**Background**

A young robotics company tends machines and moves kits for small factories. It needs a mobile manipulator: a six-axis collaborative arm on an autonomous carrier that drives between stations among people. Ten machines must be with pilot users within nine months. After that it plans 60 a year and expects changes between batches.

**Goals**

- Arm: 10 kg at the flange, at least 1,250 mm of reach from its base axis, and return to a taught point within ±0.1 mm while the carrier stands.
- Carrier: rated for 300 kg above its own mass, arm and equipment included; at least 1.3 m/s.
- It must not tip in any arm position, working or in an emergency stop, on a level floor and without being fixed to it.
- 48 V supply. Eight hours of driving on a charge at a mean 210 W, and at least 2.5 hours with the arm working without pause.
- One person changes the battery with hand tools while the machine stands on its wheels.

**Constraints**

- At most 1,400 mm long, 950 mm wide and 300 kg empty, for doors and a goods lift.
- Ramps of 5%, and 10 mm dips under one wheel without loss of drive.
- Indoors, 5 to 40 °C, dusty; the arm is wiped with damp cloths and has no cables outside.
- People are detected all round; stop functions to PL d (ISO 13849-1).
- Tool interface ISO 9409-1-50-4-M6.
- Existing docks: two sprung contacts 64 mm apart, 165 mm above the floor, 48 V, 20 A.
- Cost: at most €38,000 a machine at 60 a year, and €80,000 for all tooling.
- The maker has an assembly hall and a small machine shop. Its regular suppliers offer moulding, forging, castings of every kind, additive manufacture, sheet metal, extrusion, stamping, machining, rubber, circuit boards and coating.

# The design

**What the brief loads**

Laden, the machine weighs 150 + 300 = 450 kg. A 5% ramp takes 450 × 9.81 × 0.05 = 221 N, and rolling at 2% another 88 N.

The arm sets the harder case. At a reach of 1,418 mm, 10 kg tilts the base with 139 N m, and the links add about as much again. A carrier soft enough for poor floors must therefore stand like a bench when the arm moves.

**Main choices**

| Question | Chosen | Rejected, and why |
|---|---|---|
| Floor contact | Two driven wheels and four castors; each drive wheel shares a rocker with a front castor | Six wheels on a rigid frame: a 10 mm dip leaves a drive wheel in the air. Four omnidirectional wheels: twice the drives |
| Standing still | Rockers locked by gas springs | Free rockers: almost no tipping margin. Floor jacks: more actuators, and a wait at each station |
| Joint gears | Strain wave | Planetary: ±0.1 mm at 1,418 mm is 0.24 arcmin, below usual planetary backlash |
| Arm links | Sand-cast shells | Die castings: dies for links up to 0.86 m long would break the tooling budget |
| Drive sizes | Three for six joints | One size: a wrist as heavy as the shoulder. Six sizes: small lots of everything |

**A carrier that rolls softly and stands hard**

The rocker pivot lies 135 mm from the drive wheel and 180 mm from the castor, so the wheel takes 180/315 = 57% of the pivot's load. A swing of ±3° gives 315 × sin 3° = 16 mm between wheel and castor.

With free rockers and the arm stretched forward, the frame would tip about the pivots, 135 mm from its middle. Carrier and arm box then hold 195 × 9.81 × 0.135 = 258 N m. The payload alone takes 10 × 9.81 × 1.283 = 126 N m and the links about as much, so almost nothing is left, even before the arm brakes. Each rocker therefore has a lockable gas spring. It presses the drive wheel down on the move and is rigid whenever its solenoid is dead. Locked, the castors at 315 mm carry the front.

Each drive wheel has a 400 W motor and a 20:1 hub gearbox. The ramp needs 309 × 0.1 / 2 = 15 N m a wheel, against 24 rated. At 3,000 rpm the 200 mm wheel could run at 1.57 m/s; it is held to 1.5. The drive wheels carry an estimated 47% of the laden machine, so friction of 0.6 brakes it at 2.8 m/s².

**Getting the arm's moment into the frame**

The foot stands on the 12 mm lid, which is clamped between it and a folded 8 mm pedestal. The pedestal takes the moment and is bolted through box floor and deck into the 6 mm top frame. At J2's 617 N m peak, its bolt groups 250 mm apart see 2.5 kN, or about 0.6 kN for each of four M6. Two dowels under the foot and two under the pedestal tie the arm to the frame that carries wheels and scanners.

**Torque, axis by axis**

Link masses are estimates. J2 to J5 have the 10 kg at the flange.

| Axis | Needed, N m | Motor × ratio, before losses | Gear rated / peak |
|---|---|---|---|
| J1 | 150, the carrier's yaw limit | 3.5 × 120 = 420 | 294 / 617 |
| J2 | 138 + links, about 290 | 420 | 294 / 617 |
| J3 | 69 + links, about 100 | 1.8 × 100 = 180 | 137 / 333 |
| J4 | 22 + wrist, about 25 | 0.55 × 100 = 55 | 40 / 82 |
| J5 | 16 + wrist, about 18 | 55 | 40 / 82 |
| J6 | 10, tool 100 mm off axis | 55 | 40 / 82 |

J2 has no continuous margin at full stretch. A long tool must work at shorter reach.

Crossed roller bearings take the tilt: 135 mm outside at J1 and J2, 110 at J3, 70 at J5 and J6. J4 carries the whole forearm, about 230 N m in a stop, so its bearing is 96 mm outside, on a 73 mm race: 2 × 230 / 0.073 = 6.3 kN, against 15 kN static.

Eight M6 hold each large output by friction: 8 × 14 kN × 0.15 × 0.048 m = 806 N m. In the slimmest part of the upper arm, an oval of about 94 × 124 mm with 5 mm walls, 617 N m gives about 14 MPa. Stiffness and castability set that wall.

**One cartridge, and cables through its middle**

Each drive is built and tested on the bench, then bolted in as a unit. J1's and J2's differ only in their brakes, which look alike. In J2, J1's brake would slip at 120 N m under a load of about 290 and drop the arm, so the bench test includes each brake's holding torque, and each housing is then marked with its joint. From the output come torque sensor, bearing, gear, motor, brake, two encoders and driver board. A turned tube with a 22 or 12 mm bore runs through it, so power cores and one bus cable pass from board to board inside the arm. The torque sensor lets the controller feel contact. The 20-bit output encoder resolves 2π/2²⁰ × 1,418 = 0.0085 mm at the flange.

**Seeing people, and stopping**

Two 275° scanners sit at opposite corners. A waist 45 mm deep runs round the body so that they look along its sides; steel guards above and below protect them. Their shelves are fixed to the frame, not to the guards. Four stop buttons lie on the sides. A stop ramps everything down, then drops both contactors and closes all brakes within 0.8 s.

**Pieces and processes at 60 a year**

| Pieces | Material | Process, and what it asks |
|---|---|---|
| Frame, rockers, pedestal | S235 | Laser, brake, weld, with turned cross shaft and bosses; tabs and slots replace most jigs, and critical holes follow welding |
| Panels, guards, box | DC01, S235 | Laser and fold; one waisted section for all panels |
| Bumper, rim, trim | 6063-T6 | Extruded and bent; one section all round |
| Deck, lid | 6061-T6 | Laser-cut plate |
| Foot and five links | A356, T6 | Sand-cast; machined only at joints and cover faces |
| Joint covers, green rings | PA12 | Powder-printed; no tools, easy to change |
| Gaskets | EPDM foam | Laser-cut |
| Drive housings, tubes | 6061-T6 | Turned |
| Torque sensors | J1 and J2: 42CrMo4, heat-treated; others: 7075-T6 | Turned, windows milled |
| Rotor shafts, ring hubs | C45 | Turned |
| Charging contacts | Copper, silvered | Laser-cut |

Gears, bearings, motors, brakes, encoders, gearboxes, castors, battery, scanners and controllers are bought.

**Power and wiring**

The 48 V, 37 Ah battery stores 1,776 Wh. It measures 380 × 186 × 154 mm, which leaves 3 mm to each wall of its bay, and its ear passes 2 mm under the rim. Current for wheels and arm passes a fuse, a main switch and two contactors in series; the 24 V supply branches off before the contactors. Switchgear and fuses sit on a tray on the left wall, controls and the 24 V converter on one on the right, and a wheel drive on each. Looms pass lined windows in the walls, and the arm's supply rises through a 50 mm grommet in the deck.

**Building and servicing it**

Weld and coat the frame, then add trays, rockers, wheels and locks. Rims, panels, scanners, guards, castors and deck follow, then box and pedestal. The arm goes up joint by joint, with cables threaded on the way. The battery comes last.

To change it, take off the narrow rear panel, unplug the pack, undo two screws and draw it out along its shelf. Controller and stabiliser slide out through the back of the box with the arm in place.

**Check against the brief**

| Target | Verdict |
|---|---|
| 10 kg | Met by estimate at the 1,250 mm asked for: about 290 × 1,250 / 1,418 = 256 of J2's 294 N m. J2 is at its continuous limit at full stretch, where only weighed links can settle it |
| Reach 1,250 mm | Met: √(1,410² + 150²) = 1,418 mm |
| ±0.1 mm | To be tested |
| 300 kg rating | To be tested; an estimated 210 kg at most on a rear castor rated for 400 |
| 1.3 m/s | Met: 1.5 m/s |
| No tipping | Static: met by estimate, 195 × 9.81 × 0.25 = 478 N m sideways against about 240. Emergency stop: missed, as an estimated 390 of the 420 N m that lift the far wheels leaves too little margin |
| 48 V; 8 h driving | 48 V met; 8 h not secured: the last 5% of the charge is kept for the brake releases, which leaves 0.95 × 1,776 / 210 = 8.03 h with a new battery, and less than 8 h once it ages; 35 Ah would leave 7.6 h. To give 8 h when aged to 80%, the pack needs 8 × 210 / (0.95 × 0.8 × 48) = 46.1 Ah, so at least 47 Ah, in a case of the same size, as the bay has no room for a bigger one |
| 2.5 h arm working | Met by estimate: 0.95 × 1,776 / 510 = 3.3 h |
| Battery change | Provided for; to be tested |
| 1,400 × 950 mm | Met: 1,243 × 827 mm over the guards, with the arm folded for travel (upper arm upright, wrist down: 540 + about 55 = 595 mm ahead of the middle, inside 621) |
| 300 kg empty | Met on a 237 kg budget; a rough sum of parts gives 259 kg |
| 5% ramp | Met: 15 of 24 N m |
| 10 mm dip | Met in travel, with 16 mm; grip to be tested |
| Temperature, dust, wiping | To be tested |
| No outside arm cables | Met: all run inside the links, and from link to link through the drives' tubes |
| Detection all round, PL d | To be tested; the level of each stop function must also be calculated to ISO 13849-1 |
| Tool flange | Met: four M6 on a 50 mm circle, 63 mm boss, 31.5 mm recess, 6 mm pin hole |
| Dock | Spacing of 64 mm and height of 165 mm met; the 6 mm² leads suit 48 V, 20 A; reach to be tested, as the contacts lie 45 mm behind the bumper's face |
| Cost and tooling | Not costed, and to be priced before release; sand castings, printed covers, folded sheet and three drive sizes serve it |
| Ten machines in nine months | Not shown; lead times of castings and bought drive parts to be worked out |

Trade-offs, of which the first can't stay as it is:

- With the arm upright, an emergency stop puts an estimated 390 N m on the link; the far wheels lift at about 420. Wheels and castors must stand further apart, and the body must widen with them: 100 of the 123 mm that the brief leaves raise the 420 to about 420 × 300 / 250 = 500 N m. The wheel motors' sockets then lie in the plane of the long walls, and cross shaft, stop bar and castor beam reach 50 mm further out; the motors' cables and the strength of these three are to be worked out.
- Without cargo the braked wheels resist only about 150 to 215 N m of yaw. A brake like J2's, which can hold 4 × 120 = 480 N m, could slew the carrier, so J1's has 1 N m and slips at 120. In a stop by that brake alone the arm swings further. At full stretch with 10 kg it has at most 40 kg m², and the rotor adds about 13 through the gear: from full speed, 53 × 2.1² / 2 / 120 = 0.97 rad or 56°, against 14° with 4 N m. Whether the scanners' fields can take that in is to be tested.
- The large torque sensors work at an estimated 146 MPa, and the fatigue limit of 7075-T6 is near 160. A break would drop the arm, so they are made of heat-treated steel, which stands over 400. The gauges' signal is a third of that on aluminium, and their amplifiers have three times the gain; whether the arm still feels light contact is to be tested.
- Joint travel is limited by software, without hard stops. How far a joint can overrun, stopped by its brake alone or pushed by hand, and whether its cables bear the twist, is still open; if they don't, it needs a hard stop.
- In the carrier, electric units and trays are located only by their screws.

The model that follows doesn't have the wider stance or the stronger battery yet. Next, with release waiting for all four:

1. Settle the stance, then test stops in all arm positions.
2. Measure the arm's run-on with J1's brake alone, and check the scanners' fields against it.
3. Test the large sensors and their amplifiers.
4. Find a battery of at least 47 Ah that fits the bay, and settle joint overrun, costs and lead times.

design.py (build123d, millimetres) builds the pieces and their assembly, and ends with product, the parts list, where each made piece names the folder of its shop programs. Its other words: bodies: what moves as one, the first standing still; joins: how the copies of a body hold; joints: a tree, each at 0 in the pose drawn; stops: copies that meet at the end of a range; loops: pins that close a linkage; couples: gears, screws, belts and cables; rolls: how it runs on the floor; cables: drawn only; order: each copy with the way it comes from, and how far; show: about six seconds of the product at work; along: threaded on before the wire is fixed; carries: the load of its use; yearly: how many are made in a year; spec: the ratings, loads, sizes and flows of such a product; drives: what moves each axis; tools: tool points with their payload. Part 1 of 5:

FILE: design.py
"""Mobile manipulator: a six-axis 10 kg collaborative arm on a 300 kg autonomous carrier."""
import math
from collections import defaultdict
from functools import cache

from build123d import *


class Sizes:
    """A bundle of named sizes."""

    def __init__(self, **sizes):
        vars(self).update(sizes)


# ---------------------------------------------------------------- standard sizes
PITCH = {2: 0.4, 2.5: 0.45, 3: 0.5, 4: 0.7, 5: 0.8, 6: 1, 8: 1.25, 10: 1.5, 22: 1.5}
CLEAR = {2.5: 2.9, 3: 3.4, 4: 4.5, 5: 5.5, 6: 6.6, 8: 9, 10: 11}
CAP_HEAD = {2.5: 4.5, 3: 5.5, 4: 7, 5: 8.5, 6: 10, 8: 13, 10: 16}
COUNTERBORE = {3: 6, 4: 8, 5: 9, 6: 11, 8: 14.5}
CAPTIVE_WASHER = {3: (6, 0.5), 5: (10, 1), 6: (12, 1.6)}  # hardened, under a cap screw's head: diameter and thickness
BUTTON_HEAD = {3: (5.7, 1.65), 4: (7.6, 2.2), 5: (9.5, 2.75)}
SINK = 2.24  # ISO 10642 head over thread diameter
FIT, CAST_FIT = 0.02, 0.05  # a pilot's radius is this much under its bore's, in a drive and in a casting
PRESS, SLIP = 0.005, 0.01  # in radius: the interference of a pressed ring, and the play of one that slides
LEAD_IN = 0.4
LIP = 0.2  # a shaft seal's lip is drawn this far into its shaft
UP = (Align.CENTER, Align.CENTER, Align.MIN)
DOWN = (Align.CENTER, Align.CENTER, Align.MAX)

# ---------------------------------------------------------------- carrier
LENGTH, HEIGHT = 1243, 322
CORNER_X, CORNER_Y = 413, 205  # centres of the round corners; radii of the body are measured from them
BODY_R, WAIST_R, RIM_R, PLATE_R, TOP_R, DECK_R = 150, 105, 163, 142, 137.5, 109
PANEL_T = 1.5
PANEL_LEVELS = (63.5, 88, 140, 190, 241, 276.5)
PANEL_SCREW_Z = (70, 270)
SIDE_SCREW_X, END_SCREW_Y = (-338, 0, 338), (-125, 125)
DOOR_Y, DOOR_GAP, DOOR_SCREW_Y = 98, 0.5, (-80, 80)  # the rear panel comes off between two cheeks, and lets the battery out
CHAMFER_U = 61.5  # the corner walls' distance from the corner centres, along the diagonal
CORNER_WALL_T = 4
GUARD_LOW, GUARD_HIGH, GUARD_H = 85, 244, 59
GUARD_PLATE_T, GUARD_WALL_T = 2, 1.5
GUARD_NOSE = (LENGTH / 2 - CORNER_X, 88)  # the guard's two outer edges, from the corner centre
GUARD_ROOT, GUARD_ARC_R, GUARD_FLAT = (BODY_R + 2, -56), 290, 85
BRACKET_W, BRACKET_H, BRACKET_T, BRACKET_TIP = 164, 32, 4, (150, 8)  # the U that carries a guard
BRACKET_EAR, BRACKET_RIB, BRACKET_STRIP = (53, 79), 15, 7  # its ears' inner edge and top, the ribs beside them, and the strip between them
GUARD_SCREW_V, GUARD_SCREW_Z = 63, (63.5, 73.5)  # in the slit between the two guards, where a driver reaches them
COLLAR_TAIL = 62
BASE_Z, BASE_T = 38, 4
DECK_T, TOP_T = 10, 6
DECK_Z = HEIGHT - DECK_T
FLOOR_Z, TOP_Z = BASE_Z + BASE_T, DECK_Z - TOP_T
RIM_FLANGE_R, RIM_FLANGE_T, RIM_LEG_R, RIM_SCREW_R, RIM_GAP = 126, 3.5, 143.5, 131.5, 0.6
BUMPER_R, BUMPER_Z, BUMPER_FLANGE_R, BUMPER_FLANGE_T, BUMPER_SCREW_R = 166, 30, 130, 5, 136
LIGHT_R, LIGHT_W, LIGHT_Z, LIGHT_H = 147, 10, 305, 10
LIGHT_FEED_Y = 30
TRIM_R = DECK_R + 1

# Frame and running gear
WALL_Y, WALL_T, WALL_X = 96, 4, 500
BAY_X, BAY_FLANGE = 46, 30
TAB_L, TAB_PLAY, TAB_SHORT = 30, 0.25, 0.5  # tabs and slots set the walls for welding; a tab ends this far inside its plate
WALL_TABS, BAY_TAB_Y, CORNER_TABS = (-470, -130, 470), 50, (105, 60)  # those of a corner wall: below and above
WHEEL_D, WHEEL_W, TYRE_BORE, TRACK = 200, 50, 150, 560
AXLE_Z = WHEEL_D / 2
CASTOR_X, CASTOR_Y, CASTOR_H, CASTOR_SWEEP = 315, 250, 100, 72
CASTOR_D, CASTOR_W, CASTOR_STEM, CASTOR_TRAIL = 75, 22, 15, 25  # twin wheels, one on each side of the stem
CASTOR_PLATE, CASTOR_HOLES = (85, 100, 5), (60, 80)
BEAM_T, BEAM_TOP, BEAM_KNEE = 12, 160, 193
ROCKER_Y, ROCKER_T, ROCKER_SWING = 244, 8, 3
# The pivot lies nearer the drive wheel than the castor: the drive wheels carry 52% of the empty machine and 47% of the laden one, and a rear castor 210 kg at most.
PIVOT_X, PIVOT_D, SHAFT_D, SHAFT_WAIST_D, BOSS_D, BOSS_L = -135, 25, 35, 40, 40, 40
# A locking gas spring pushes each rocker's drive wheel down while the carrier drives, and holds the rocker rigid while the arm works.
# With 10 kg at full reach, the far wheels then lift at a J2 torque of 760 N m with the arm level, 560 at 45 degrees and 420 upright;
# a stop by J2's brake, which also has the rotor to stop, puts 500, 470 and 390 N m on the link.
LOCK_EYE, LOCK_L, LOCK_EYE_R, LOCK_LUG = (-155, 283), 250, 14, (35, 12)  # its pin in the rocker's arm; the lug's foot, ahead of the other pin and behind it
LOCK_TUBE, LOCK_ROD, LOCK_HEAD, LOCK_STROKE, LOCK_PUSH = (28, 124), 10, 44, 50, 200
CLEVIS, CLEVIS_SLOT, CLEVIS_L = 20, (10, 20), (12, 28)  # DIN 71752, 10 x 20: its slot's width and depth, and its lengths beyond and behind the pin
LOCK_PIN, E_CLIP = (10, 24), (8, 16, 1)  # DIN 6799, 8: groove, outside, thickness
BUSH_D, BUSH_L, BUSH_FLANGE = 28, 16.5, (35, 1.5)
CLIP_GROOVE, CLIP_T = 23.9, 1.2  # DIN 471, 25 mm shaft
STOP_AT, STOP_D, STOP_WALL = (-270, AXLE_Z + 50), 35, 5  # a tube: 105 MPa with the fully laden carrier's drive wheels in the air
STOP_HOLE = round(STOP_D + 2 * math.dist(STOP_AT, (PIVOT_X, AXLE_Z)) * math.sin(math.radians(ROCKER_SWING)), 1)
GEARBOX_Y = ROCKER_Y + ROCKER_T / 2
GEARBOX_PILOT, GEARBOX_PCD, GEARBOX_FLANGE, GEARBOX_BACK, GEARBOX_SUN_L = 88, 105, (120, 10), 74, 60
HUB_FACE, HUB_T, HUB_PCD, HUB_PILOT, HUB_RIM, HUB_SHOULDER = 37, 12, 63, 40, 126, (156, 2.5)
MOTOR_SQUARE, MOTOR_L, MOTOR_PCD, MOTOR_SHAFT, MOTOR_KEY, WHEEL_RATIO = 60, 145, 70, 14, 5, 20
WHEEL_NOTCH = (105, 184)
TOP_WINDOWS = ([(-263, 0, 496, 178), (259, 0, 502, 178)] + [(x, y, 370, 155) for x in (-200, 200) for y in (-225, 225)]
               + [(x, y, 86, 50) for x in (-472, 472) for y in (-140, 140)])
DECK_WINDOWS = [(x, 0, 196, 200) for x in (-288, 288)] + [(66, 0, 120, 200)] + [(x, y, 280, 60) for x in (-190, 190) for y in (-212, 212)]  # all under the box's floor
BOX_BOLTS = [(x, y) for x in (-400, 400) for y in (-130, 130)]
PEDESTAL_BOLTS = [(x, side * y) for x in (-145, 145) for y in (114, 136) for side in (-1, 1)]
PEDESTAL_DOWEL, PEDESTAL_DOWELS = (6, 24), [(side * 160, side * 125) for side in (-1, 1)]
DOWEL_SLOT = 8  # the pedestal takes the first dowel in a hole, and the second in a slot of this length that points at the first
DECK_SCREWS = [(x, y) for x in (-240, 240) for y in (-130, 130)]
DECK_HOLE, DECK_HOLE_D = (-40, -20), 50

# Electrics
BATTERY, BATTERY_Z, BATTERY_PLAY = (380, 186, 154), 82, 1  # it slides out at the rear, between the bumper's leg and the rim's
BATTERY_PAD, BATTERY_NIP = (120, 40, 10), 3
BATTERY_FACE, BATTERY_TOP = BAY_X + BATTERY_PAD[2] - BATTERY_NIP + BATTERY[0], BATTERY_Z + BATTERY[2]
BATTERY_SOCKET_Y, BATTERY_SOCKET_Z, BATTERY_SOCKET, BATTERY_DATA_D = 45, 190, (4, 40, 30), 14
BATTERY_EAR, BATTERY_SCREW_Y, BATTERY_HANDLE, BATTERY_HANDLE_Z = (3, 120, 24), 45, (38, 130, 10), 130
BATTERY_TRAY, BATTERY_CLAMP = (420, 2 * WALL_Y, 3), (2 * WALL_Y, 24, 6)
BATTERY_TRAY_WINDOWS = ((160, 0, 170, 110), (390, 0, 90, 110))
TRAY, TRAY_AT = (520, 120, 5), (45, 240)
TRAY_SCREWS = [(a, b) for a in (-252, 252) for b in (-50, 50)]
EAR_T, EAR, EAR_W, SOCKET_DEPTH = 4, 10, 40, 4
# A unit: length, width and height of its case, and the columns and rows of its sockets.
WHEEL_DRIVE, CONTACTOR, PRECHARGE = (110, 92, 36, 5, 1), (44, 60, 56, 2, 3), (20, 92, 40, 1, 3)
FUSE_HOLDER, FUSE_BLOCK = (30, 80, 30, 1, 2), (36, 92, 32, 2, 6)
COMPUTER, SAFETY_UNIT, CONVERTER, NETWORK_SWITCH = (130, 92, 48, 5, 1), (68, 92, 60, 4, 5), (76, 92, 28, 4, 1), (46, 92, 32, 2, 5)
RADIO, GYRO = (60, 22, 20, 1, 1), (36, 30, 16, 1, 1)
ARM_CONTROLLER, STABILISER, ARM_SOCKET = (170, 320, 120, 9, 1), (150, 220, 80, 4, 1), (60, 50, 30, 3, 2)
WHEEL_DRIVE_A, CONTACTOR_A, FUSE_A, FUSE_BLOCK_A, POWER_BOARD_A = -180, (-98, -25), 20, 58, 150
COMPUTER_A, SAFETY_A, CONVERTER_A, SWITCH_A = -50, 58, 140, 212
POWER_BOARD, POWER_BOARD_HOLES, STANDOFF_H = (140, 96), (130, 86), 10
BRANCHES = {"Computer": (35, 3), "Safety": (37, 3), "Network": (4, 1), "Radio": (3, 1), "Front scanner": (5, 1), "Rear scanner": (5, 1), "Left drive": (3, 1),
            "Right drive": (3, 1), "Arm controller": (60, 5), "Fans": (5, 1), "Light strip": (35, 2), "Inertial sensor": (1, 1)}  # watts at 24 V, and the fuse's amps
POWER_SOCKETS = {"24 V in": (-60, -25), "CAN": (62, 25)} | {name: (18 * (k // 2) - 42, (39, -39)[k % 2]) for k, name in enumerate(BRANCHES)}
RADIO_AT, GYRO_AT = (48, 165), (-330, 0)
AERIAL, AERIAL_Z, ISOLATOR = (40, 10), 215, (36, 34)
SCANNER_U, SCANNER_Z, SCANNER, SCANNER_HEAD, SCANNER_HOLES = 164, 103, (92, 96, 40), (76, 44), (56, 64)
SCANNER_LIFT, SCANNER_SHELF, SCANNER_SCREW_V, SCANNER_LEAD_D = 3, (205, 100), 42, 26  # it stands this far above its shelf, on three set screws that level it
STOP_BUTTON_X, STOP_BUTTON_Z, BUTTON_HOLE = 260, 122, 22.3
CHARGE_BLOCK, CHARGE_CONTACT, CHARGE_PITCH = (150, 36, 10), (50, 24, 8), 64
CHARGE_POCKET, CHARGE_SLEEVE, LUG_T = 2, 10, 1
REAR_BUTTON_Y, REAR_BUTTON_Z = 124, 114

# ---------------------------------------------------------------- arm module
BOX_L, BOX_W, BOX_H, BOX_CHAMFER, BOX_T = 862, 515, 158, 56, 2
LID_T, LID_BEVEL, LID_SEAM = 12, 5, 1.5
LID_Z = HEIGHT + BOX_H
BOX_FLOOR_Z = HEIGHT + BOX_T
POST_AT, POST_D = (375, 173), 25
HATCH, HATCH_Z, HATCH_GAP = (249, 104), 405, 1
PULL, PULL_X = (101, 76), -37
MAGNET, MAGNET_AT = (10, 3), (114, 42)
PEDESTAL_T, PEDESTAL_X, PEDESTAL_FOOT, PEDESTAL_Y = 8, 108, 168, (-172, 152)
FAN, FAN_HOLES = (80, 25), 71.5
UNIT_X, UNIT_BACK_Y, KEEPER = 257, 160, (64, 14, 4)  # controller and stabiliser stand at each side, with their sockets toward the back
SERVICE_HOLE, SERVICE_COVER, SERVICE_SCREWS = (180, 130), (216, 148), (198, 110)
CLINCH_NUT = (7.9, 2, 5.4, 0.9)  # M4: diameter and height of its body, and of its shank
ARM_SOCKET_AT, ARM_RELEASE_Z = (0, -195), 445

# ---------------------------------------------------------------- arm
ARM_AT = (0, -62, LID_Z + LID_T)
J2_HEIGHT, UPPER_ARM, FOREARM, WRIST_OFFSET, FLANGE_REACH = 255, 710, 540, 150, 160
POSE = {"J1": 23.5, "J2": -28, "J3": 37.5, "J4": 0, "J5": 31, "J6": 0}
TRAVEL = {"J1": 360, "J2": 360, "J3": 540, "J4": 380, "J5": 360, "J6": 450}
SPEED = {"J1": 120, "J2": 120, "J3": 180, "J4": 180, "J5": 180, "J6": 180}
SEAM = 0.6  # running gap between two links
CAST_WALL, COVER_WALL, RING_WALL = 5, 3, 2.5
GASKET_T, COVER_GAP = 1.5, 1  # feet under the cover's screws leave this gap, and so squeeze the foam by a third
SHOULDER_R, ELBOW_R, WRIST_R = 81, 73, 48
J2_SEAM, J3_SEAM, J5_SEAM = 129, 75, 60
FOOT_R, FOOT_RIM, FOOT_H, FOOT_TOP_R, FOOT_BORE_R = 99, 27, 91, 76, 71.5
FOOT_PCD, FOOT_BOLT_Z, FOOT_DOWEL = 172, 16, (8, 80)
FOOT_WEB, FOOT_WASHER_SEAT = 12, 13  # the metal under the link screws' washers, and their counterbores
FOOT_BOX, FOOT_STEP = (109, 80, 70), 3
FOOT_POCKET = (79, 102, 62, 62)  # the hollow of the cable box: from and to along it, width, height
J1_RING_TOP, J4_RING, J6_RING = 130, (96, 138), (80, 99)
J1_FACE, J2_FACE, J3_FACE, J5_FACE, J6_FACE = 20, 205, 70, 105, 146  # the torque sensors' faces
J4_FACE = J4_RING[1] + SEAM
FLANGE_R, FLANGE_BORE_R, FLANGE_ROUND = 47, 41, 4
TOOL_BOSS, TOOL_RECESS, TOOL_PCD, TOOL_DOWEL = (63, 4), (31.5, 6), 50, 6  # ISO 9409-1-50-4-M6
TOOL_SOCKET_Z, TOOL_SOCKET_D, FLANGE_COUNTERBORE = 4, 8, 5.9
LENS, LENS_AT, LENS_SEAT = (112, 12), -5, 82
CELL, CELL_AT = (17, 45), (72, 9)
CELL_PLATE_T, CELL_POST, CELL_CLAMP, CELL_TONGUE, CELL_NIP = 3, 15, (18, 30, 1), (12, 20), 0.3
CAP_R, CAP_H, CAP_EARS, CAP_WINDOW = 40, 30, (-30, 36), 42

# Drive cartridges. Their z runs from the torque sensor's face toward the driver board.
LARGE_END = Sizes(name="Large", tube=25, tube_bore=22, tube_flange=27.6, ring_seat=24, tube_bearing=32, shaft_bore=27, journal=35, tip=34, flats=32, tail=30,
                  bearing=47, seal=42, washer=(45.4, 39.2, 0.7), waves=4, washer_free=2.2, brake=80, brake_l=16, brake_nm=4, brake_g=430, posts=70, screw=3, brake_screw=20,
                  ring=46, ring_hub=36, notch=33, core=2.2, motor_pitch=4.2, lead_hole=6, v_ring=(5, 10))
SMALL_END = Sizes(name="Small", tube=15, tube_bore=12, tube_flange=17.6, ring_seat=14, tube_bearing=21, shaft_bore=16, journal=20, tip=19, flats=18, tail=17.6,
                  bearing=32, seal=26, washer=(30.4, 25.4, 0.5), waves=3, washer_free=2.3, brake=53, brake_l=11, brake_nm=0.6, brake_g=120, posts=45, screw=2.5, brake_screw=16,
                  ring=32, ring_hub=24, notch=19.5, core=1.3, motor_pitch=3, lead_hole=4, v_ring=(3.5, 7))
BEARING_W, BALL_D, TUBE_BEARING_W, SEAL_W, BOARD_T, RING_T, OUTPUT_RING_T = 7, 3.2, 4, 4, 1.6, 3, 4
READ_GAP, BOARD_GAP = 0.6, 3.5  # the second clears the pins and parts under the driver board
SPIGOT, TAIL_L, TUBE_PRESS = 1.5, 4, 0.02  # the length of the pilots, and of the rotor shaft's seat for the ring hub; the tube's seat is this much over its bore's radius
END_PLAY = 0.2  # the most that the rotor can lift against its wave washer
WASHER_H, WASHER_NIP, STEEL_MODULUS = 1.5, 0.15, 200000  # a wave washer's fitted height, and how far each crest is drawn into its seat
SEAL_SHOULDER = (0.8, 1)  # between rotor seal and front bearing: its height and its thickness
O_RING_GROOVE = {1: (1.5, 0.75), 1.5: (2.1, 1.15)}  # by the cord: width and depth, which squeeze it by a quarter and leave a quarter of the groove free
RING_SCREW, BOARD_SCREW, POST_THREAD_L = (2, 6), 25, 10
GUIDE_DIP, GUIDE_H = 4, 5  # how far the cable guide reaches into the tube, and stands above the board
V_RING_STRETCH, V_RING_LIP = 0.022, 0.5  # a face seal is drawn as bought: smaller than its seat, its lip beyond the face that it runs on
STACK_SCREWS, CLOSING_SCREWS, OUTPUT_SCREWS = 12, 4, 8
LAMP_PLUG_PITCH = 1  # JST SH
SOCKETS = {  # on the driver boards
    "Large": {"Motor": (-2, -23.5), "48 V in": (26.5, 0), "48 V out": (23.5, 12.5), "Wrist out": (-18.5, 9.5), "Bus in": (-23, 17), "Bus out": (-15, 28), "Encoders": (1, 26.5),
              "Gauges": (6.5, 20.5), "Brake and thermistor": (33, 11), "Lamp": (-3, 20.5), "Backup cells": (8, 32.5)},
    "Small": {"Motor": (-2, -16.3), "48 V in": (12, -3), "48 V out": (-12, -3), "Bus in": (-16, 7), "Bus out": (6, 9.5), "Encoders": (10, 16.5), "Gauges": (12, 3.5),
              "Brake and thermistor": (20.5, 9)}}
SOCKET_TURNS = {"Motor": 90, "48 V in": 90, "48 V out": 90, "Brake and thermistor": 90}
PLUG_H = {"Large": {"Motor": 20, "48 V in": 19, "48 V out": 19, "Wrist out": 15.5}, "Small": {"Motor": 17, "48 V in": 15.5, "48 V out": 15.5}}  # with the plug in
SIGNAL_PLUG_H = 6.5


def cartridge(**given):
    """A drive's sizes, with the levels along its axis worked out."""
    s = Sizes(**given)
    s.teeth_d = 2.54 * s.gear
    s.sleeve = s.od + 5
    s.z_cup = s.sensor_t + s.bearing_w
    s.z_spline = s.z_cup + s.cup_l
    s.z_flange = s.z_spline + s.spline_w
    s.z_housing = s.z_flange + s.flange_t
    s.z_seat = s.z_housing + s.housing_flange_t
    s.z_seal = s.z_flange + 1 + SEAL_W  # the rotor seal's back
    s.z_front_bearing = s.z_seal + SEAL_SHOULDER[1]
    s.z_stack = s.z_front_bearing + BEARING_W + 1.5  # the front bearing lies under the end winding
    s.z_rear_bearing = s.z_stack + s.stack + s.overhang + 1.5
    s.z_brake = s.z_rear_bearing + BEARING_W + WASHER_H
    s.z_motor_ring = s.z_brake + s.end.brake_l + 1
    s.z_tube_bearing = s.z_motor_ring + RING_T - TUBE_BEARING_W
    s.z_tail = s.z_tube_bearing - 1 - TAIL_L
    s.z_reader = s.z_motor_ring + RING_T + READ_GAP
    s.z_output_ring = s.z_reader + BOARD_T + READ_GAP
    s.z_board = s.z_output_ring + OUTPUT_RING_T + BOARD_GAP
    s.z_tube_end = s.z_board - 0.5
    s.z_end = s.z_board + BOARD_T
    return s


LARGE = cartridge(name="Large", end=LARGE_END, gear=40, ratio=120, rated=294, peak=617, od=135, pcd=120, screw=6, spline_hole=9, spline_w=17, cup_l=28.6,
                  boss=64, boss_bore=32, boss_pcd=50, boss_screw=10, bearing_w=20, race=90, sensor_t=14, sensor=110, hub=64, pilot=82, window=(66, 78), beam=32,
                  root_r=1, gauge_w=11, link_pcd=96, dowel=6, dowel_l=20, flange_t=5, housing_flange_t=9, housing=106, motor=100, stack=22, overhang=6, gap_d=74, rotor_bore=44,
                  seat_t=12, web_t=13, cup_screw=40, closing_screw=60, mount_screw=80, link_screw=25, cavity=104.5, o_ring=(107, 1.5), lead_r=43,
                  motor_nm=3.5, motor_rpm=2400, gear_g=1700, bearing_g=1750, motor_g=980)
MEDIUM = cartridge(name="Medium", end=LARGE_END, gear=32, ratio=100, rated=137, peak=333, od=110, pcd=100, screw=5, spline_hole=6.6, spline_w=14, cup_l=23.8,
                   boss=52, boss_bore=26, boss_pcd=40, boss_screw=8, bearing_w=18, race=74, sensor_t=12, sensor=90, hub=52, pilot=67, window=(54, 63), beam=11,
                   root_r=1, gauge_w=8, link_pcd=78, dowel=5, dowel_l=16, flange_t=5, housing_flange_t=8, housing=86, motor=80, stack=18, overhang=5, gap_d=59, rotor_bore=44,
                   seat_t=10, web_t=10, cup_screw=35, closing_screw=55, mount_screw=70, link_screw=20, cavity=84.5, o_ring=(87, 1.5), lead_r=36,
                   motor_nm=1.8, motor_rpm=3000, gear_g=890, bearing_g=1050, motor_g=500)
SMALL = cartridge(name="Small", end=SMALL_END, gear=20, ratio=100, rated=40, peak=82, od=70, pcd=62, screw=3, spline_hole=3.5, spline_w=7.5, cup_l=21.3,
                  boss=32, boss_bore=16, boss_pcd=24, boss_screw=5, bearing_w=14, race=44, sensor_t=9, sensor=57, hub=31, pilot=42, window=(32, 39), beam=10,
                  root_r=0.7, gauge_w=4, link_pcd=50, dowel=3, dowel_l=10, flange_t=4, housing_flange_t=6, housing=55, motor=50, stack=18, overhang=3.5, gap_d=37, rotor_bore=26,
                  seat_t=7, web_t=9, cup_screw=25, closing_screw=40, mount_screw=50, link_screw=16, cavity=53, o_ring=(55, 1), lead_r=21.5,
                  motor_nm=0.55, motor_rpm=3000, gear_g=270, bearing_g=330, motor_g=190)
# J4 carries forearm and wrist, 80 N m of tilt at rest and 230 in a stop, on a wide bearing whose outer ring turns with the sensor's rim.
# The link screws go through both into the forearm from behind, and the sensor's long hub reaches the flexspline through the inner ring.
# Its seat in the elbow bears the same tilt, 300 N m at J3's peak torque, and is thicker than those in forearm and wrist.
WIDE = Sizes(**{**vars(SMALL), "name": "Wide", "sensor": 96, "pilot": 70, "link_pcd": 86, "link_screw": 30, "hub": 40, "window": (44, 54), "beam": 6,
                "gauge_w": 3, "race": 73, "spigot": 78, "cup_screw": 16, "bearing_g": 520, "seat_t": 12, "mount_screw": 55})
WIDE_SCREW, WIDE_RIM_T, WIDE_BACK, WIDE_RIM_SCREW = 4, 7, 18.5, (3, 16)


# ================================================================ modelling helpers
def polar(diameter, count, start=0):
    """Points on a bolt circle."""
    return [(diameter / 2 * math.cos(a), diameter / 2 * math.sin(a)) for a in (math.radians(start + 360 * k / count) for k in range(count))]


def grid(length, width):
    return [(x * length / 2, y * width / 2) for x in (-1, 1) for y in (-1, 1)]


def eased(profile):
    """An (r, z) outline in which each corner (r, z, c) is chamfered by c."""
    points = []
    for k, (r, z, *size) in enumerate(profile):
        for other in (profile[k - 1], profile[(k + 1) % len(profile)]) if size else ():
            share = size[0] / math.dist((r, z), other[:2])
            points.append((r + (other[0] - r) * share, z + (other[1] - z) * share))
        if not size:
            points.append((r, z))
    return points


def half_section(profile, plane=Plane.XY):
    """The sketch of an (r, z) outline, to be revolved about the plane's normal."""
    with BuildSketch(Plane(plane.origin, plane.x_dir, -plane.y_dir)) as sketch:
        with BuildLine():
            Polyline(*eased(profile), close=True)
        make_face()
    return sketch.sketch


def annulus(inner, outer, z0, z1, ease=0):
    """The (r, z) outline of a plain ring between two diameters."""
    return [(d / 2, z, ease)[:3 if ease else 2] for d, z in ((inner, z0), (outer, z0), (outer, z1), (inner, z1))]


def bore(points, diameter, z0, z1, plane=Plane.XY):
    """Flat-ended holes between two levels of a plane, in the part being built."""
    with Locations(*[plane.location * Pos(x, y, (z0 + z1) / 2) for x, y in points]):
        Cylinder(diameter / 2, abs(z1 - z0), mode=Mode.SUBTRACT)


def sink(points, screw, z, plane=Plane.XY):
    """Countersinks for ISO 10642 heads, below the level z."""
    with Locations(*[plane.location * Pos(x, y, z) for x, y in points]):
        Cone(screw / 2, SINK * screw / 2, (SINK - 1) * screw / 2, align=DOWN, mode=Mode.SUBTRACT)


def fold_line(corners, thickness):
    """Flats and bends along the mid-line of a folded sheet, through corners (x, y, inside radius)."""
    points = [Vector(c[0], c[1]) for c in corners]
    ways = [(b - a).normalized() for a, b in zip(points, points[1:])]
    turns = [math.atan2(a.cross(b).Z, a.dot(b)) for a, b in zip(ways, ways[1:])]
    backs = [0, *((c[2] + thickness / 2) * math.tan(abs(t) / 2) for c, t in zip(corners[1:], turns)), 0]
    flats = [Sizes(start=a + w * backs[k], way=w, length=(b - a).length - backs[k] - backs[k + 1]) for k, (a, b, w) in enumerate(zip(points, points[1:], ways))]
    bends = [Sizes(angle=math.degrees(t), radius=c[2]) for c, t in zip(corners[1:], turns)]
    return flats, bends


def flat_plane(flat):
    """The mid-plane of one flat: x along the fold line, y along the bends."""
    return Plane(flat.start, flat.way, (flat.way.Y, -flat.way.X, 0))


def folded(corners, thickness, edges):
    """A sheet folded about lines parallel to z. edges: its lowest and highest z, or such a pair for each corner."""
    flats, bends = fold_line(corners, thickness)
    edges = edges if isinstance(edges, list) else [edges] * len(corners)
    with BuildPart() as sheet:
        for flat, near, far in zip(flats, edges, edges[1:]):
            with BuildSketch(flat_plane(flat)):
                Polygon((0, near[0]), (flat.length, far[0]), (flat.length, far[1]), (0, near[1]), align=None)
            extrude(amount=thickness / 2, both=True)
        for flat, bend, (low, high) in zip(flats, bends, edges[1:]):
            tip, side = flat.start + flat.way * flat.length, math.copysign(1, bend.angle)
            inward = Vector(-flat.way.Y, flat.way.X) * side
            with BuildSketch(Plane(tip + Vector(0, 0, (low + high) / 2), inward, flat.way)):
                Rectangle(thickness, high - low)
            revolve(axis=Axis(tip + inward * (bend.radius + thickness / 2), (0, 0, side)), revolution_arc=abs(bend.angle))
    return sheet.part


def body_outline(radius):
    """The carrier's rounded plan at a radius from its corner centres, in the sketch being built."""
    return RectangleRounded(2 * (CORNER_X + radius), 2 * (CORNER_Y + radius), radius)


# ================================================================ the arm's skin
# A link lies in its own XY plane, where its casting is parted. A row (ax, ay, bx, by, half width) is an oval
# section from a point a on the inside of the link's bend to a point b on the outside.
def along_x(x, radius, centre=0, way=1):
    return (x, centre + way * radius, x, centre - way * radius, radius)


def along_y(y, radius, centre=0, half_width=None):
    return (centre + radius, y, centre - radius, y, half_width or radius)


def corner(radius_x, radius_y, throat, fullness, half_width=None, swell=0, at=(0, 0), way=1):
    """Rows that fan round a throat from a leg along x into a leg along y; fullness 2 is a pipe bend, 10 nearly a mitre."""
    rows = []
    for step in range(13):
        sin, cos = math.sin(step * math.pi / 24), abs(math.cos(step * math.pi / 24))
        back = ((sin / (throat + 2 * radius_y)) ** fullness + (cos / (throat + 2 * radius_x)) ** fullness) ** (-1 / fullness)
        x, y = at[0] + radius_y + throat, radius_x + throat
        wide = radius_x + ((half_width or radius_y) - radius_x) * sin ** 2 + 2 * swell * sin * cos
        rows.append((x - throat * sin, at[1] + way * (y - throat * cos), x - back * sin, at[1] + way * (y - back * cos), wide))
    return rows[::way]


def faired(rows, pitch=22):
    """Evenly spaced rows on the cubic B-spline that the given rows control."""
    rows = [[2 * a - b for a, b in zip(*rows[:2])], *rows, [2 * a - b for a, b in zip(rows[-1], rows[-2])]]
    out = []
    for four in zip(rows, rows[1:], rows[2:], rows[3:]):
        count = max(round(math.dist(four[1][2:4], four[2][2:4]) / pitch), 1)
        for t in (k / count for k in range(count)):
            weights = ((1 - t) ** 3, 3 * t ** 3 - 6 * t * t + 4, 3 * (t + t * t - t ** 3) + 1, t ** 3)
            out.append([sum(w * v for w, v in zip(weights, column)) / 6 for column in zip(*four)])
    return [*out, rows[-2]]


def skin(link, wall=0):
    """The link's outer body; with a wall, the room inside it."""
    rows, sections = faired(link.rows), []
    for k, (ax, ay, bx, by, wide) in enumerate(rows):
        before, after = rows[max(k - 1, 0)], rows[min(k + 1, len(rows) - 1)]
        across = Vector(ax - bx, ay - by).normalized()
        lean = [wall / abs(across.cross(Vector(after[i] - before[i], after[i + 1] - before[i + 1]).normalized()).Z) for i in (0, 2)]
        a, b = Vector(ax, ay) - across * lean[0], Vector(bx, by) + across * lean[1]
        half, middle = (a - b) / 2, (a + b) / 2
        points = [middle + half * cos + Vector(0, 0, (wide - wall) * sin) for cos, sin in polar(2, 16)[:9]]
        rise = Vector(0, 0, (wide - wall) * math.pi / 8)
        sections.append(Edge.make_spline(points, [rise, -rise], parameters=list(range(9)), scale=False))
    upper = Shell.make_loft([Wire([edge]) for edge in sections]).face()
    ends = [Face(Wire([edge, edge.mirror(Plane.XY)])) for edge in (sections[0], sections[-1])]
    return Solid(Shell([upper, upper.mirror(Plane.XY), *ends]))


def end_plane(x, y, way):
    """A machined face of a link; its normal points out of the link's mouth."""
    return Plane((x, y, 0), (0, 0, 1), (*way, 0))


def seat(size, plane, seam, reach, spigot=None, skirt=0):
    """The bulkhead that a cartridge is bolted to. seam: the link's end, above this face; spigot: radii and top of a green ring's seat."""
    return Sizes(size=size, plane=plane, seam=seam, reach=reach, spigot=spigot, skirt=skirt, thick=size.seat_t, bore=size.housing,
                 pad=size.sleeve / 2, back=(size.pcd + CAPTIVE_WASHER[size.screw][0]) / 2 + 0.5, holes=mount_holes(size), hole=CLEAR[size.screw], threaded=False,
                 dowel=0, taps=[])


def web(size, plane, seam, reach, taps=()):
    """The bulkhead that is bolted to a torque sensor."""
    return Sizes(size=size, plane=plane, seam=seam, reach=reach, spigot=None, skirt=0, thick=size.web_t, bore=size.pilot, pad=size.sensor / 2 + 1,
                 back=(size.link_pcd + CAPTIVE_WASHER[size.screw][0]) / 2 + 0.5, holes=link_holes(size), dowel=size.dowel,
                 hole=WIDE_SCREW if size is WIDE else CLEAR[size.screw], threaded=size is WIDE, taps=list(taps))


def cover(start, stop, screw, holes):
    """A slanted opening between two points of the link's plane; its screws lie in pairs about that plane."""
    way = (Vector(stop) - Vector(start)).normalized()
    return Sizes(plane=Plane((Vector(start) + Vector(stop)) / 2, way, (way.Y, -way.X, 0)), screw=screw, boss=screw + 7, foot=screw + 2.8, depth=2 * screw + 4,
                 holes=[(u, side * v) for u, v in holes for side in ((1, -1) if v else (1,))])


def mount_holes(size):
    return [p for k, p in enumerate(polar(size.pcd, STACK_SCREWS)) if k % (STACK_SCREWS // CLOSING_SCREWS)]


def link_holes(size):
    return polar(size.link_pcd, OUTPUT_SCREWS, 180 / OUTPUT_SCREWS)


def dowel_hole(size):
    return [(size.link_pcd / 2, 0)]


J1_SEAT = J2_HEIGHT - J1_FACE - LARGE.z_seat
J2_SEAT, J3_SEAT = J2_FACE - LARGE.z_seat, J3_FACE + MEDIUM.z_seat
J4_SEAT, J5_SEAT, J6_SEAT = (face - SMALL.z_seat for face in (J4_FACE, J5_FACE, J6_FACE))
J1_NECK_R, J4_NECK_R, J6_NECK_R = 75, 55, 42
CELL_POSTS = polar(LARGE.link_pcd, 4, 0)[1:]

SHOULDER = Sizes(
    rows=[along_x(x, SHOULDER_R) for x in (150, 125)] + corner(SHOULDER_R, SHOULDER_R, 18, 10) + [along_y(y, SHOULDER_R) for y in (120, 141)],
    ends=[seat(LARGE, end_plane(J1_SEAT, 0, (1, 0)), J2_HEIGHT - J1_RING_TOP - J1_SEAT, 90, spigot=(0, J1_NECK_R, 0), skirt=24),
          seat(LARGE, end_plane(0, J2_SEAT, (0, 1)), J2_SEAM - J2_SEAT, 90)],
    covers=[cover((-81, 86), (86, -81), 4, [(111, 0), (76, 55), (-76, 55), (-111, 0)])])
UPPER = Sizes(
    rows=[along_x(x, SHOULDER_R) for x in (-116, -133)] + corner(SHOULDER_R, 72, 10, 7, 78, at=(-232, 0))
    + [along_y(*row) for row in ((135, 65, -230, 75), (200, 56, -227, 70), (290, 49, -225, 65), (400, 47, -225, 62), (500, 50, -226, 62), (580, 57, -227, 65))]
    + corner(ELBOW_R, 60, 10, 6, 66, at=(-227, UPPER_ARM), way=-1) + [along_x(x, ELBOW_R, UPPER_ARM, -1) for x in (-128, -96, -64)],
    ends=[web(LARGE, end_plane(-J2_FACE, 0, (1, 0)), J2_FACE - J2_SEAM - SEAM, 84, taps=CELL_POSTS),
          seat(MEDIUM, end_plane(-J3_SEAT, UPPER_ARM, (1, 0)), J3_SEAT - J3_SEAM - SEAM, 80)],
    covers=[cover((-297, 135), (-245, -81), 4, [(101, 0), (62, 57), (-42, 48), (-90, 0)]),
            cover((-175, 783), (-285, 625), 4, [(67, 39), (-64, 46)])])
ELBOW = Sizes(
    rows=[along_x(86, ELBOW_R)] + corner(ELBOW_R, 65, 6, 9, swell=3) + [along_y(96, 61), along_y(112, 58)],
    ends=[web(MEDIUM, end_plane(J3_FACE, 0, (1, 0)), J3_SEAM - J3_FACE, 80),
          seat(WIDE, end_plane(0, J4_SEAT, (0, 1)), J4_RING[0] - J4_SEAT, 75, spigot=(50, J4_NECK_R, J4_RING[0] + 5 - J4_SEAT))],
    covers=[cover((-63, 60), (50, -73), 4, [(79, 0), (37, 58), (-50, 47), (-83, 0)])])
FORE = Sizes(
    rows=[along_x(*row) for row in ((414, 54), (365, 50), (310, 47), (250, 46), (190, 46.5), (130, 48.5), (85, 50))]
    + corner(51, WRIST_R, 6, 3.3, swell=7) + [along_y(72, WRIST_R)],
    ends=[web(WIDE, end_plane(FOREARM - J4_FACE, 0, (1, 0)), 0, 70), seat(SMALL, end_plane(0, J5_SEAT, (0, 1)), J5_SEAM - J5_SEAT, 58)],
    covers=[cover((-48, 7), (95, -50), 3, [(42, 26), (-46, 35)])])
WRIST = Sizes(
    rows=[along_x(102, WRIST_R), along_x(85, WRIST_R)] + corner(51, 50, 18, 4, swell=5) + [along_y(82, 47.5), along_y(96, 47)],
    ends=[web(SMALL, end_plane(WRIST_OFFSET - J5_FACE, 0, (1, 0)), J5_FACE - J5_SEAM - SEAM, 82),
          seat(SMALL, end_plane(0, J6_SEAT, (0, 1)), J6_RING[0] - J6_SEAT, 60, spigot=(0, J6_NECK_R, 0), skirt=10)],
    covers=[cover((-50, 55), (41, -51), 3, [(30, 40), (-33, 36.5)])])
MOUTH_R = 90  # clears the widest link
BOSS_DEPTH, COVER_SEAT, PAD_RAMP = 15, 3, 3


def axis_of(plane):
    return Axis(plane.origin, plane.z_dir)


def bulkhead_profile(end, stock=0):
    """A plate across the link with a pad on each side, which alone is machined and runs out into the plate on a ramp."""
    foot = end.back + PAD_RAMP
    back = [(end.reach, -end.skirt), (foot, -end.skirt)] if end.skirt else [(end.reach, 1 - end.thick)]
    front = [(0, 30), (end.reach, 30)] if end.seam <= 0 else [(0, stock), (end.pad, stock), (end.pad, 0), (end.pad + PAD_RAMP, -1), (end.reach, -1)]
    pad = -end.thick - (0 if end.threaded else stock)  # no screw head bears on the forearm's
    return list(dict.fromkeys([*front, *back, (foot, 1 - end.thick), (end.back, -end.thick), (end.back, pad), (0, pad)]))


def hollow(link, stock=0):
    """The link's room less its bulkheads and screw bosses, which carry this much machining stock."""
    with BuildPart() as room:
        add(skin(link, CAST_WALL))
        for end in link.ends:
            revolve(half_section(bulkhead_profile(end, stock), end.plane), axis_of(end.plane), mode=Mode.SUBTRACT)
            if end.spigot and end.spigot[0]:
                collar = annulus(2 * end.spigot[0], 2 * end.reach, end.seam - 6, end.seam + 30)
                revolve(half_section(collar, end.plane), axis_of(end.plane), mode=Mode.SUBTRACT)
        for lid in link.covers:
            bore(lid.holes, lid.boss, -BOSS_DEPTH, 3, lid.plane)
    return room.part.solids()


def cast_link(link):
    """A hollow aluminium link with machined ends, bulkheads and cover faces. Its inside is."""
    with BuildPart() as casting:
        add(skin(link))
        for end in link.ends:
            bore([(0, 0)], 2 * MOUTH_R, end.seam, end.seam + 40, end.plane)
            if end.spigot:
                revolve(half_section(annulus(0, 2 * (end.spigot[1] - FIT), end.seam, end.spigot[2]), end.plane), axis_of(end.plane))
        add(hollow(link), mode=Mode.SUBTRACT)
        for lid in link.covers:
            split(bisect_by=lid.plane, keep=Keep.BOTTOM)
            bore(lid.holes, lid.screw, -lid.depth, 1, lid.plane)
        for end in link.ends:
            revolve(half_section([(0, 0.5), (end.bore / 2 + LEAD_IN + 0.5, 0.5), (end.bore / 2, -LEAD_IN), (end.bore / 2, -end.thick - 1), (0, -end.thick - 1)], end.plane),
                    axis_of(end.plane), mode=Mode.SUBTRACT)
            bore(end.holes, end.hole, -end.thick - 0.5, 0.5, end.plane)
            if end.dowel:
                bore(dowel_hole(end.size), end.dowel, -end.thick - 0.5, 0.5, end.plane)
            if end.taps:
                bore(end.taps, 3, -end.thick - 0.5, 0.5, end.plane)
    return casting.part


def skin_at(link, lid, wall=0):
    """The skin in the frame of one of its openings."""
    return skin(link, wall).moved(lid.plane.location.inverse())


def cover_shell(link, lid):
    """The skin beyond a gasket, with a pillar, a foot and a sunk seat for each screw."""
    with BuildPart() as room:
        add(skin_at(link, lid, COVER_WALL))
        bore(lid.holes, lid.boss, -2, 40)
    with BuildPart() as shell:
        add(skin_at(link, lid))
        split(bisect_by=Plane.XY.offset(COVER_GAP), keep=Keep.TOP)
        add(room.part, mode=Mode.SUBTRACT)
        with Locations(*lid.holes):
            Cylinder(lid.foot / 2, COVER_GAP, align=UP)
        bore(lid.holes, CLEAR[lid.screw], 0, 60)
        bore(lid.holes, BUTTON_HEAD[lid.screw][0] + 0.8, COVER_GAP + COVER_SEAT, 60)
    return shell.part


def gasket(link, lid):
    """A flat ring that follows the cover's rim, as cut."""
    middle = lid.plane.offset(COVER_GAP / 2)
    outside, inside = (middle.to_local_coords(section(skin(link, wall), middle, mode=Mode.PRIVATE).face()) for wall in (0.2, CAST_WALL))
    with BuildPart() as ring:
        with BuildSketch():
            add(inside)
            with Locations(*lid.holes):
                Circle(lid.boss / 2, mode=Mode.SUBTRACT)
        opening = extrude(amount=GASKET_T, mode=Mode.PRIVATE)
        extrude(outside, amount=GASKET_T, dir=(0, 0, 1))
        add(opening, mode=Mode.SUBTRACT)
        bore(lid.holes, lid.foot + 0.2, 0, GASKET_T)
    return ring.part


# ================================================================ arm: castings, covers and rings
def foot_body(below=0, above=0):
    """The foot as cast: a flared round with the cable box at its back; below and above are machining stock."""
    draft = math.tan(math.radians(1.5))
    with BuildPart() as body:
        with BuildSketch(Plane.XZ):
            with BuildLine():
                Polyline((FOOT_TOP_R + 0.6, FOOT_H - 14), (FOOT_TOP_R - above * draft, FOOT_H + above), (0, FOOT_H + above), (0, -below),
                         (FOOT_R + below * draft, -below), (FOOT_R - FOOT_RIM * draft, FOOT_RIM))
                RadiusArc((FOOT_R - FOOT_RIM * draft, FOOT_RIM), (FOOT_TOP_R + 0.6, FOOT_H - 14), 85)
            make_face()
        revolve(axis=Axis.Z)
        for step, height, round_off in ((0, FOOT_BOX[2], 5), (FOOT_STEP, FOOT_RIM - 2, 2)):
            grown = step + below * draft
            with BuildPart() as box:
                with BuildSketch(Plane.XY.offset(-below)):
                    with Locations((FOOT_BOX[0] / 2, 0)):
                        RectangleRounded(FOOT_BOX[0] + 2 * grown, FOOT_BOX[1] + 2 * grown, 10 + grown)
                extrude(amount=height + below, taper=1.5)
                fillet(box.edges().group_by(Axis.Z)[-1], round_off)
    return body.part


def foot_pocket(below=0):
    """The cable box is hollow, and open toward the lid.."""
    start, stop, width, height = FOOT_POCKET
    grown = below * math.tan(math.radians(2))
    with BuildPart() as pocket:
        with BuildSketch(Plane.XY.offset(-below)):
            with Locations(((start + stop) / 2, 0)):
                RectangleRounded(stop - start + 2 * grown, width + 2 * grown, 7 + grown)
        extrude(amount=height + below, taper=2)
        fillet(pocket.edges().group_by(Axis.Z)[-1], 4)
    return pocket.part


FOOT_BOLTS, FOOT_DOWELS = polar(FOOT_PCD, 4, 45), polar(2 * FOOT_DOWEL[1], 2, 90)


@cache
def make_foot():
    with BuildPart() as foot:
        add(foot_body())
        add(foot_pocket(), mode=Mode.SUBTRACT)
        revolve(half_section([(0, 0), (LARGE.pilot / 2, 0), (LARGE.pilot / 2, J1_FACE), (FOOT_BORE_R, J1_FACE), (FOOT_BORE_R, FOOT_H), (0, FOOT_H)]), Axis.Z, mode=Mode.SUBTRACT)
        bore(FOOT_BOLTS, CLEAR[8], 0, FOOT_BOLT_Z)
        bore(FOOT_BOLTS, COUNTERBORE[8], FOOT_BOLT_Z, FOOT_H)
        bore(FOOT_DOWELS, FOOT_DOWEL[0], 0, 12)
        bore(link_holes(LARGE), CLEAR[6], 0, J1_FACE)
        bore(link_holes(LARGE), FOOT_WASHER_SEAT, 0, J1_FACE - FOOT_WEB)
        bore(dowel_hole(LARGE), LARGE.dowel, 0, J1_FACE)
    return foot.part


@cache
def make_shoulder():
    return cast_link(SHOULDER)


@cache
def make_upper_arm():
    return cast_link(UPPER)


@cache
def make_elbow():
    return cast_link(ELBOW)

@cache
def make_forearm():
    return cast_link(FORE)


@cache
def make_wrist():
    return cast_link(WRIST)


def lens_window(gap=0):
    with BuildSketch() as window:
        with Locations((LENS_AT, 0)):
            SlotOverall(LENS[0] + 2 * gap, LENS[1] + 2 * gap)
    return window.sketch


@cache
def make_shoulder_cover():
    with BuildPart() as shell:
        add(cover_shell(SHOULDER, SHOULDER.covers[0]))
        extrude(lens_window(0.1), amount=120, mode=Mode.SUBTRACT)
    return shell.part


@cache
def make_status_lens():
    with BuildPart() as room:
        add(skin_at(SHOULDER, SHOULDER.covers[0], COVER_WALL))
        split(bisect_by=Plane.XY.offset(LENS_SEAT), keep=Keep.BOTTOM)  # a flat seat for the lamp
    with BuildPart() as lens:
        extrude(lens_window(), amount=120)
        add(skin_at(SHOULDER, SHOULDER.covers[0]), mode=Mode.INTERSECT)
        add(room.part, mode=Mode.SUBTRACT)
    return lens.part


@cache
def make_root_cover():
    return cover_shell(UPPER, UPPER.covers[0])


@cache
def make_top_cover():
    return cover_shell(UPPER, UPPER.covers[1])


@cache
def make_elbow_cover():
    return cover_shell(ELBOW, ELBOW.covers[0])


@cache
def make_forearm_cover():
    return cover_shell(FORE, FORE.covers[0])


@cache
def make_wrist_cover():
    return cover_shell(WRIST, WRIST.covers[0])


@cache
def make_shoulder_gasket():
    return gasket(SHOULDER, SHOULDER.covers[0])


@cache
def make_root_gasket():
    return gasket(UPPER, UPPER.covers[0])


@cache
def make_top_gasket():
    return gasket(UPPER, UPPER.covers[1])


@cache
def make_elbow_gasket():
    return gasket(ELBOW, ELBOW.covers[0])


@cache
def make_forearm_gasket():
    return gasket(FORE, FORE.covers[0])


@cache
def make_wrist_gasket():
    return gasket(WRIST, WRIST.covers[0])


def green_ring(neck, root, tip, length):
    """A tapered sleeve that is bonded on a link's neck; z runs from the link's end."""
    with BuildPart() as ring:
        revolve(half_section([(neck + 0.1, 0, LEAD_IN), (root, 0), (tip, length), (tip - RING_WALL, length), (neck + 0.1, length / 2 - 2)]), Axis.Z)
    return ring.part


@cache
def make_j1_ring():
    return green_ring(J1_NECK_R, SHOULDER_R, FOOT_TOP_R + 1.6, J1_RING_TOP - FOOT_H - SEAM)


@cache
def make_j4_ring():
    return green_ring(J4_NECK_R, 61, 53, J4_RING[1] - J4_RING[0])


@cache
def make_j6_ring():
    return green_ring(J6_NECK_R, 47.6, FLANGE_R, J6_RING[1] - J6_RING[0])


FLANGE_T = FLANGE_REACH - J6_FACE
TOOL_CLOCK = 180 / OUTPUT_SCREWS  # the standard's +X axis, with its one pin hole, lies this far round from the sensor's dowel
TOOL_THREADS, FLANGE_SCREWS = polar(TOOL_PCD, 4, TOOL_CLOCK + 45), link_holes(SMALL)[::2]
TOOL_SOCKET = Plane((-FLANGE_R, 0, TOOL_SOCKET_Z), (0, 0, 1), (-1, 0, 0))


def tool_flange_profile():
    """z runs outward from the J6 sensor's face."""
    skirt, shoulder = J6_RING[1] + SEAM - J6_FACE, FLANGE_T - TOOL_BOSS[1]
    return [(FLANGE_BORE_R, skirt, LEAD_IN), (FLANGE_R, skirt, LEAD_IN), (FLANGE_R, shoulder), (TOOL_BOSS[0] / 2, shoulder), (TOOL_BOSS[0] / 2, FLANGE_T, 0.6),
            (TOOL_RECESS[0] / 2, FLANGE_T, LEAD_IN), (TOOL_RECESS[0] / 2, FLANGE_T - TOOL_RECESS[1]), (0, FLANGE_T - TOOL_RECESS[1]), (0, 6.5),
            (SMALL.hub / 2, 6.5), (SMALL.hub / 2, 2.5), (SMALL.pilot / 2, 2.5), (SMALL.pilot / 2, 0, LEAD_IN), (FLANGE_BORE_R, 0)]


@cache
def make_tool_flange():
    with BuildPart() as flange:
        revolve(half_section(tool_flange_profile()), Axis.Z)
        fillet(flange.edges().filter_by(GeomType.CIRCLE).group_by(SortBy.RADIUS)[-1].sort_by(Axis.Z)[-1], FLANGE_ROUND)
        bore(TOOL_THREADS, 6, 0, FLANGE_T)
        bore(FLANGE_SCREWS, CLEAR[3], 0, FLANGE_T)
        bore(FLANGE_SCREWS[:1], TOOL_DOWEL, 4, FLANGE_T)  # the tool's pin enters this one, above the screw's head; the others are too narrow for it
        bore(FLANGE_SCREWS[1:], FLANGE_COUNTERBORE, 4, FLANGE_T)
        bore(dowel_hole(SMALL), SMALL.dowel, 0, 6)
        bore([(0, 0)], TOOL_SOCKET_D, -10, 1, TOOL_SOCKET)
        bore([(0, 0)], 4, SMALL.hub / 2 - FLANGE_R - 2, -10, TOOL_SOCKET)
    return flange.part


# The encoders' backup cells stand on a plate in the root of the upper arm: x across the arm, y up it.
CELL_SCREWS = [(side * (CELL_CLAMP[1] - 3), CELL_AT[0]) for side in (-1, 1)]
CAP_SCREWS = [(side * CAP_EARS[1], CAP_EARS[0]) for side in (-1, 1)]
CELL_PLATE_POSTS = [(x, -y) for x, y in CELL_POSTS]
CELL_PLUG_AT = (-42, 36)


@cache
def make_cell_plate():
    with BuildPart() as plate:
        with BuildSketch():
            Circle(LARGE.link_pcd / 2 + 6)
            with Locations((0, CELL_AT[0] - 24)):
                RectangleRounded(2 * CELL_CLAMP[1] + 8, 96, 6)
            with Locations(CELL_PLUG_AT):
                RectangleRounded(18, 26, 4)
            Circle(16, mode=Mode.SUBTRACT)
        extrude(amount=CELL_PLATE_T)
        bore(CELL_PLATE_POSTS, CLEAR[3], 0, CELL_PLATE_T)
        bore(CELL_SCREWS + CAP_SCREWS, 3, 0, CELL_PLATE_T)
    return plate.part


def cell_clamp_line():
    t, inner, top = CELL_CLAMP[2], CELL_AT[1] + CELL[0] / 2 + 1.5, CELL[0] + CELL_CLAMP[2] / 2
    foot = t / 2 + CELL_NIP
    return [(-CELL_CLAMP[1] - 1, foot), (-inner, foot, t), (-inner, top, t), (inner, top, t), (inner, foot, t), (CELL_CLAMP[1] + 1, foot)]


@cache
def make_cell_clamp():
    with BuildPart() as clamp:
        add(folded(cell_clamp_line(), CELL_CLAMP[2], (-CELL_CLAMP[0] / 2, CELL_CLAMP[0] / 2)))
        with Locations((0, CELL[0], 0)):
            Box(CELL_TONGUE[0], CELL_CLAMP[2], CELL_TONGUE[1], align=(Align.CENTER, Align.MIN, Align.MAX))  # a tongue up between the cells
        bore([(x, 0) for x, _ in CELL_SCREWS], CLEAR[3], -2, 2, Plane.XZ)
    return clamp.part


@cache
def make_inner_cap():
    with BuildPart() as cap:
        Cylinder(CAP_R, CAP_H, align=UP)
        fillet(cap.edges().group_by(Axis.Z)[-1], 14)
        with BuildSketch():
            with Locations((0, CAP_EARS[0])):
                SlotCenterToCenter(2 * CAP_EARS[1], 10)
        extrude(amount=3)
        with BuildPart(mode=Mode.SUBTRACT) as room:
            Cylinder(CAP_R - 2, CAP_H - 2, align=UP)
            fillet(room.edges().group_by(Axis.Z)[-1], 12)
        with Locations(Rot(0, 0, CAP_WINDOW) * Pos(CAP_R - 4, 0, 0)):
            Box(24, 20, 24, align=UP, mode=Mode.SUBTRACT)  # the cables leave here, up the arm
        bore(CAP_SCREWS, CLEAR[3], 0, 3)
    return cap.part


# ================================================================ arm: drive cartridges
def beam_root(s):
    """The (r, z) corner in which a sensor's back meets its hub."""
    return s.hub / 2 - FIT, s.sensor_t - 1


def sensor_profile(s):
    inner, tube, back, top = s.window[1] / 2, s.end.tube / 2, s.sensor_t - 1, s.sensor_t + SPIGOT
    front = [(tube, 1, LEAD_IN), (inner, 1), (inner, -2), (s.pilot / 2 - CAST_FIT, -2, LEAD_IN), (s.pilot / 2 - CAST_FIT, 0), (s.sensor / 2, 0, LEAD_IN)]
    if s is WIDE:
        return [*front, (s.sensor / 2, WIDE_RIM_T, LEAD_IN), (s.spigot / 2 - FIT, WIDE_RIM_T), (s.spigot / 2 - FIT, back, 0.3), (s.hub / 2, back), (s.hub / 2, s.z_cup, 1),
                (s.boss / 2, s.z_cup, 0.3), (s.boss / 2, s.z_cup - SPIGOT), (tube + 0.5, s.z_cup - SPIGOT), (tube + 0.5, top), (tube, top)]
    return [*front, (s.sensor / 2, back, LEAD_IN), beam_root(s), (s.hub / 2 - FIT, top, LEAD_IN), (tube, top, LEAD_IN)]


WIDE_RIM_SCREWS, WIDE_CUP_DEPTH = polar(WIDE.link_pcd, 4, 45), 14


def window_arcs(s):
    """Radius, width, and start and span in degrees of the four slots that leave the gauged beams."""
    radius, width = sum(s.window) / 4, (s.window[1] - s.window[0]) / 2 - 0.6
    skip = math.degrees(math.asin((s.beam + width) / 2 / radius))
    return [(radius, width, 90 * k + skip, 90 - 2 * skip) for k in range(4)]


@cache
def make_torque_sensor(s):
    with BuildPart() as sensor:
        revolve(half_section(sensor_profile(s)), Axis.Z)
        if s is not WIDE:  # these beams carry the joint's tilt too, so they run into the hub with a radius
            circles = sensor.edges().filter_by(GeomType.CIRCLE)
            fillet(min(circles, key=lambda edge: math.dist((edge.radius, edge.arc_center.Z), beam_root(s))), s.root_r)
        with BuildSketch():
            for radius, width, start, span in window_arcs(s):
                SlotArc(CenterArc((0, 0), radius, start, span, mode=Mode.PRIVATE), width)
        extrude(amount=s.sensor_t, mode=Mode.SUBTRACT)
        if s is WIDE:
            bore(polar(s.boss_pcd, OUTPUT_SCREWS), s.boss_screw, s.z_cup - SPIGOT - WIDE_CUP_DEPTH, s.z_cup)
            bore(link_holes(s), CLEAR[WIDE_SCREW], 0, s.sensor_t)
            bore(WIDE_RIM_SCREWS, WIDE_RIM_SCREW[0], 0, s.sensor_t)
        else:
            bore(polar(s.boss_pcd, OUTPUT_SCREWS), s.boss_screw, 0, s.sensor_t + 2)
            bore(link_holes(s), s.screw, 0, s.sensor_t)
        bore(dowel_hole(s), s.dowel, 0, s.sensor_t)
    return sensor.part


def gear_housing_profile(s):
    """A sleeve that centres output bearing, circular spline, front flange and motor housing."""
    front, back, pilot = s.z_cup - 4, s.z_housing + 1.5, s.od / 2 + FIT
    return [(pilot, front, LEAD_IN), (s.sleeve / 2, front, LEAD_IN), (s.sleeve / 2, back, LEAD_IN), (pilot, back, LEAD_IN), (pilot, s.z_spline),
            (s.cavity / 2, s.z_spline), (s.cavity / 2, s.z_cup), (pilot, s.z_cup)]


def groove_sizes(s):
    """The O-rings' groove lies between the grease and the stack screws: its inner and outer diameter, and its depth."""
    inside, cord = s.o_ring
    width, depth = O_RING_GROOVE[cord]
    return inside + cord - width, inside + cord + width, depth


def o_ring_groove(s, z, way):
    """It runs from the face at z into the part being built, upward or downward."""
    inner, outer, depth = groove_sizes(s)
    revolve(half_section(annulus(inner, outer, z, z + way * depth)), Axis.Z, mode=Mode.SUBTRACT)


@cache
def make_gear_housing(s):
    with BuildPart() as housing:
        revolve(half_section(gear_housing_profile(s)), Axis.Z)
        o_ring_groove(s, s.z_cup, 1)
        o_ring_groove(s, s.z_spline, -1)
        bore(polar(s.pcd, STACK_SCREWS), CLEAR[s.screw], s.z_cup, s.z_spline)
    return housing.part
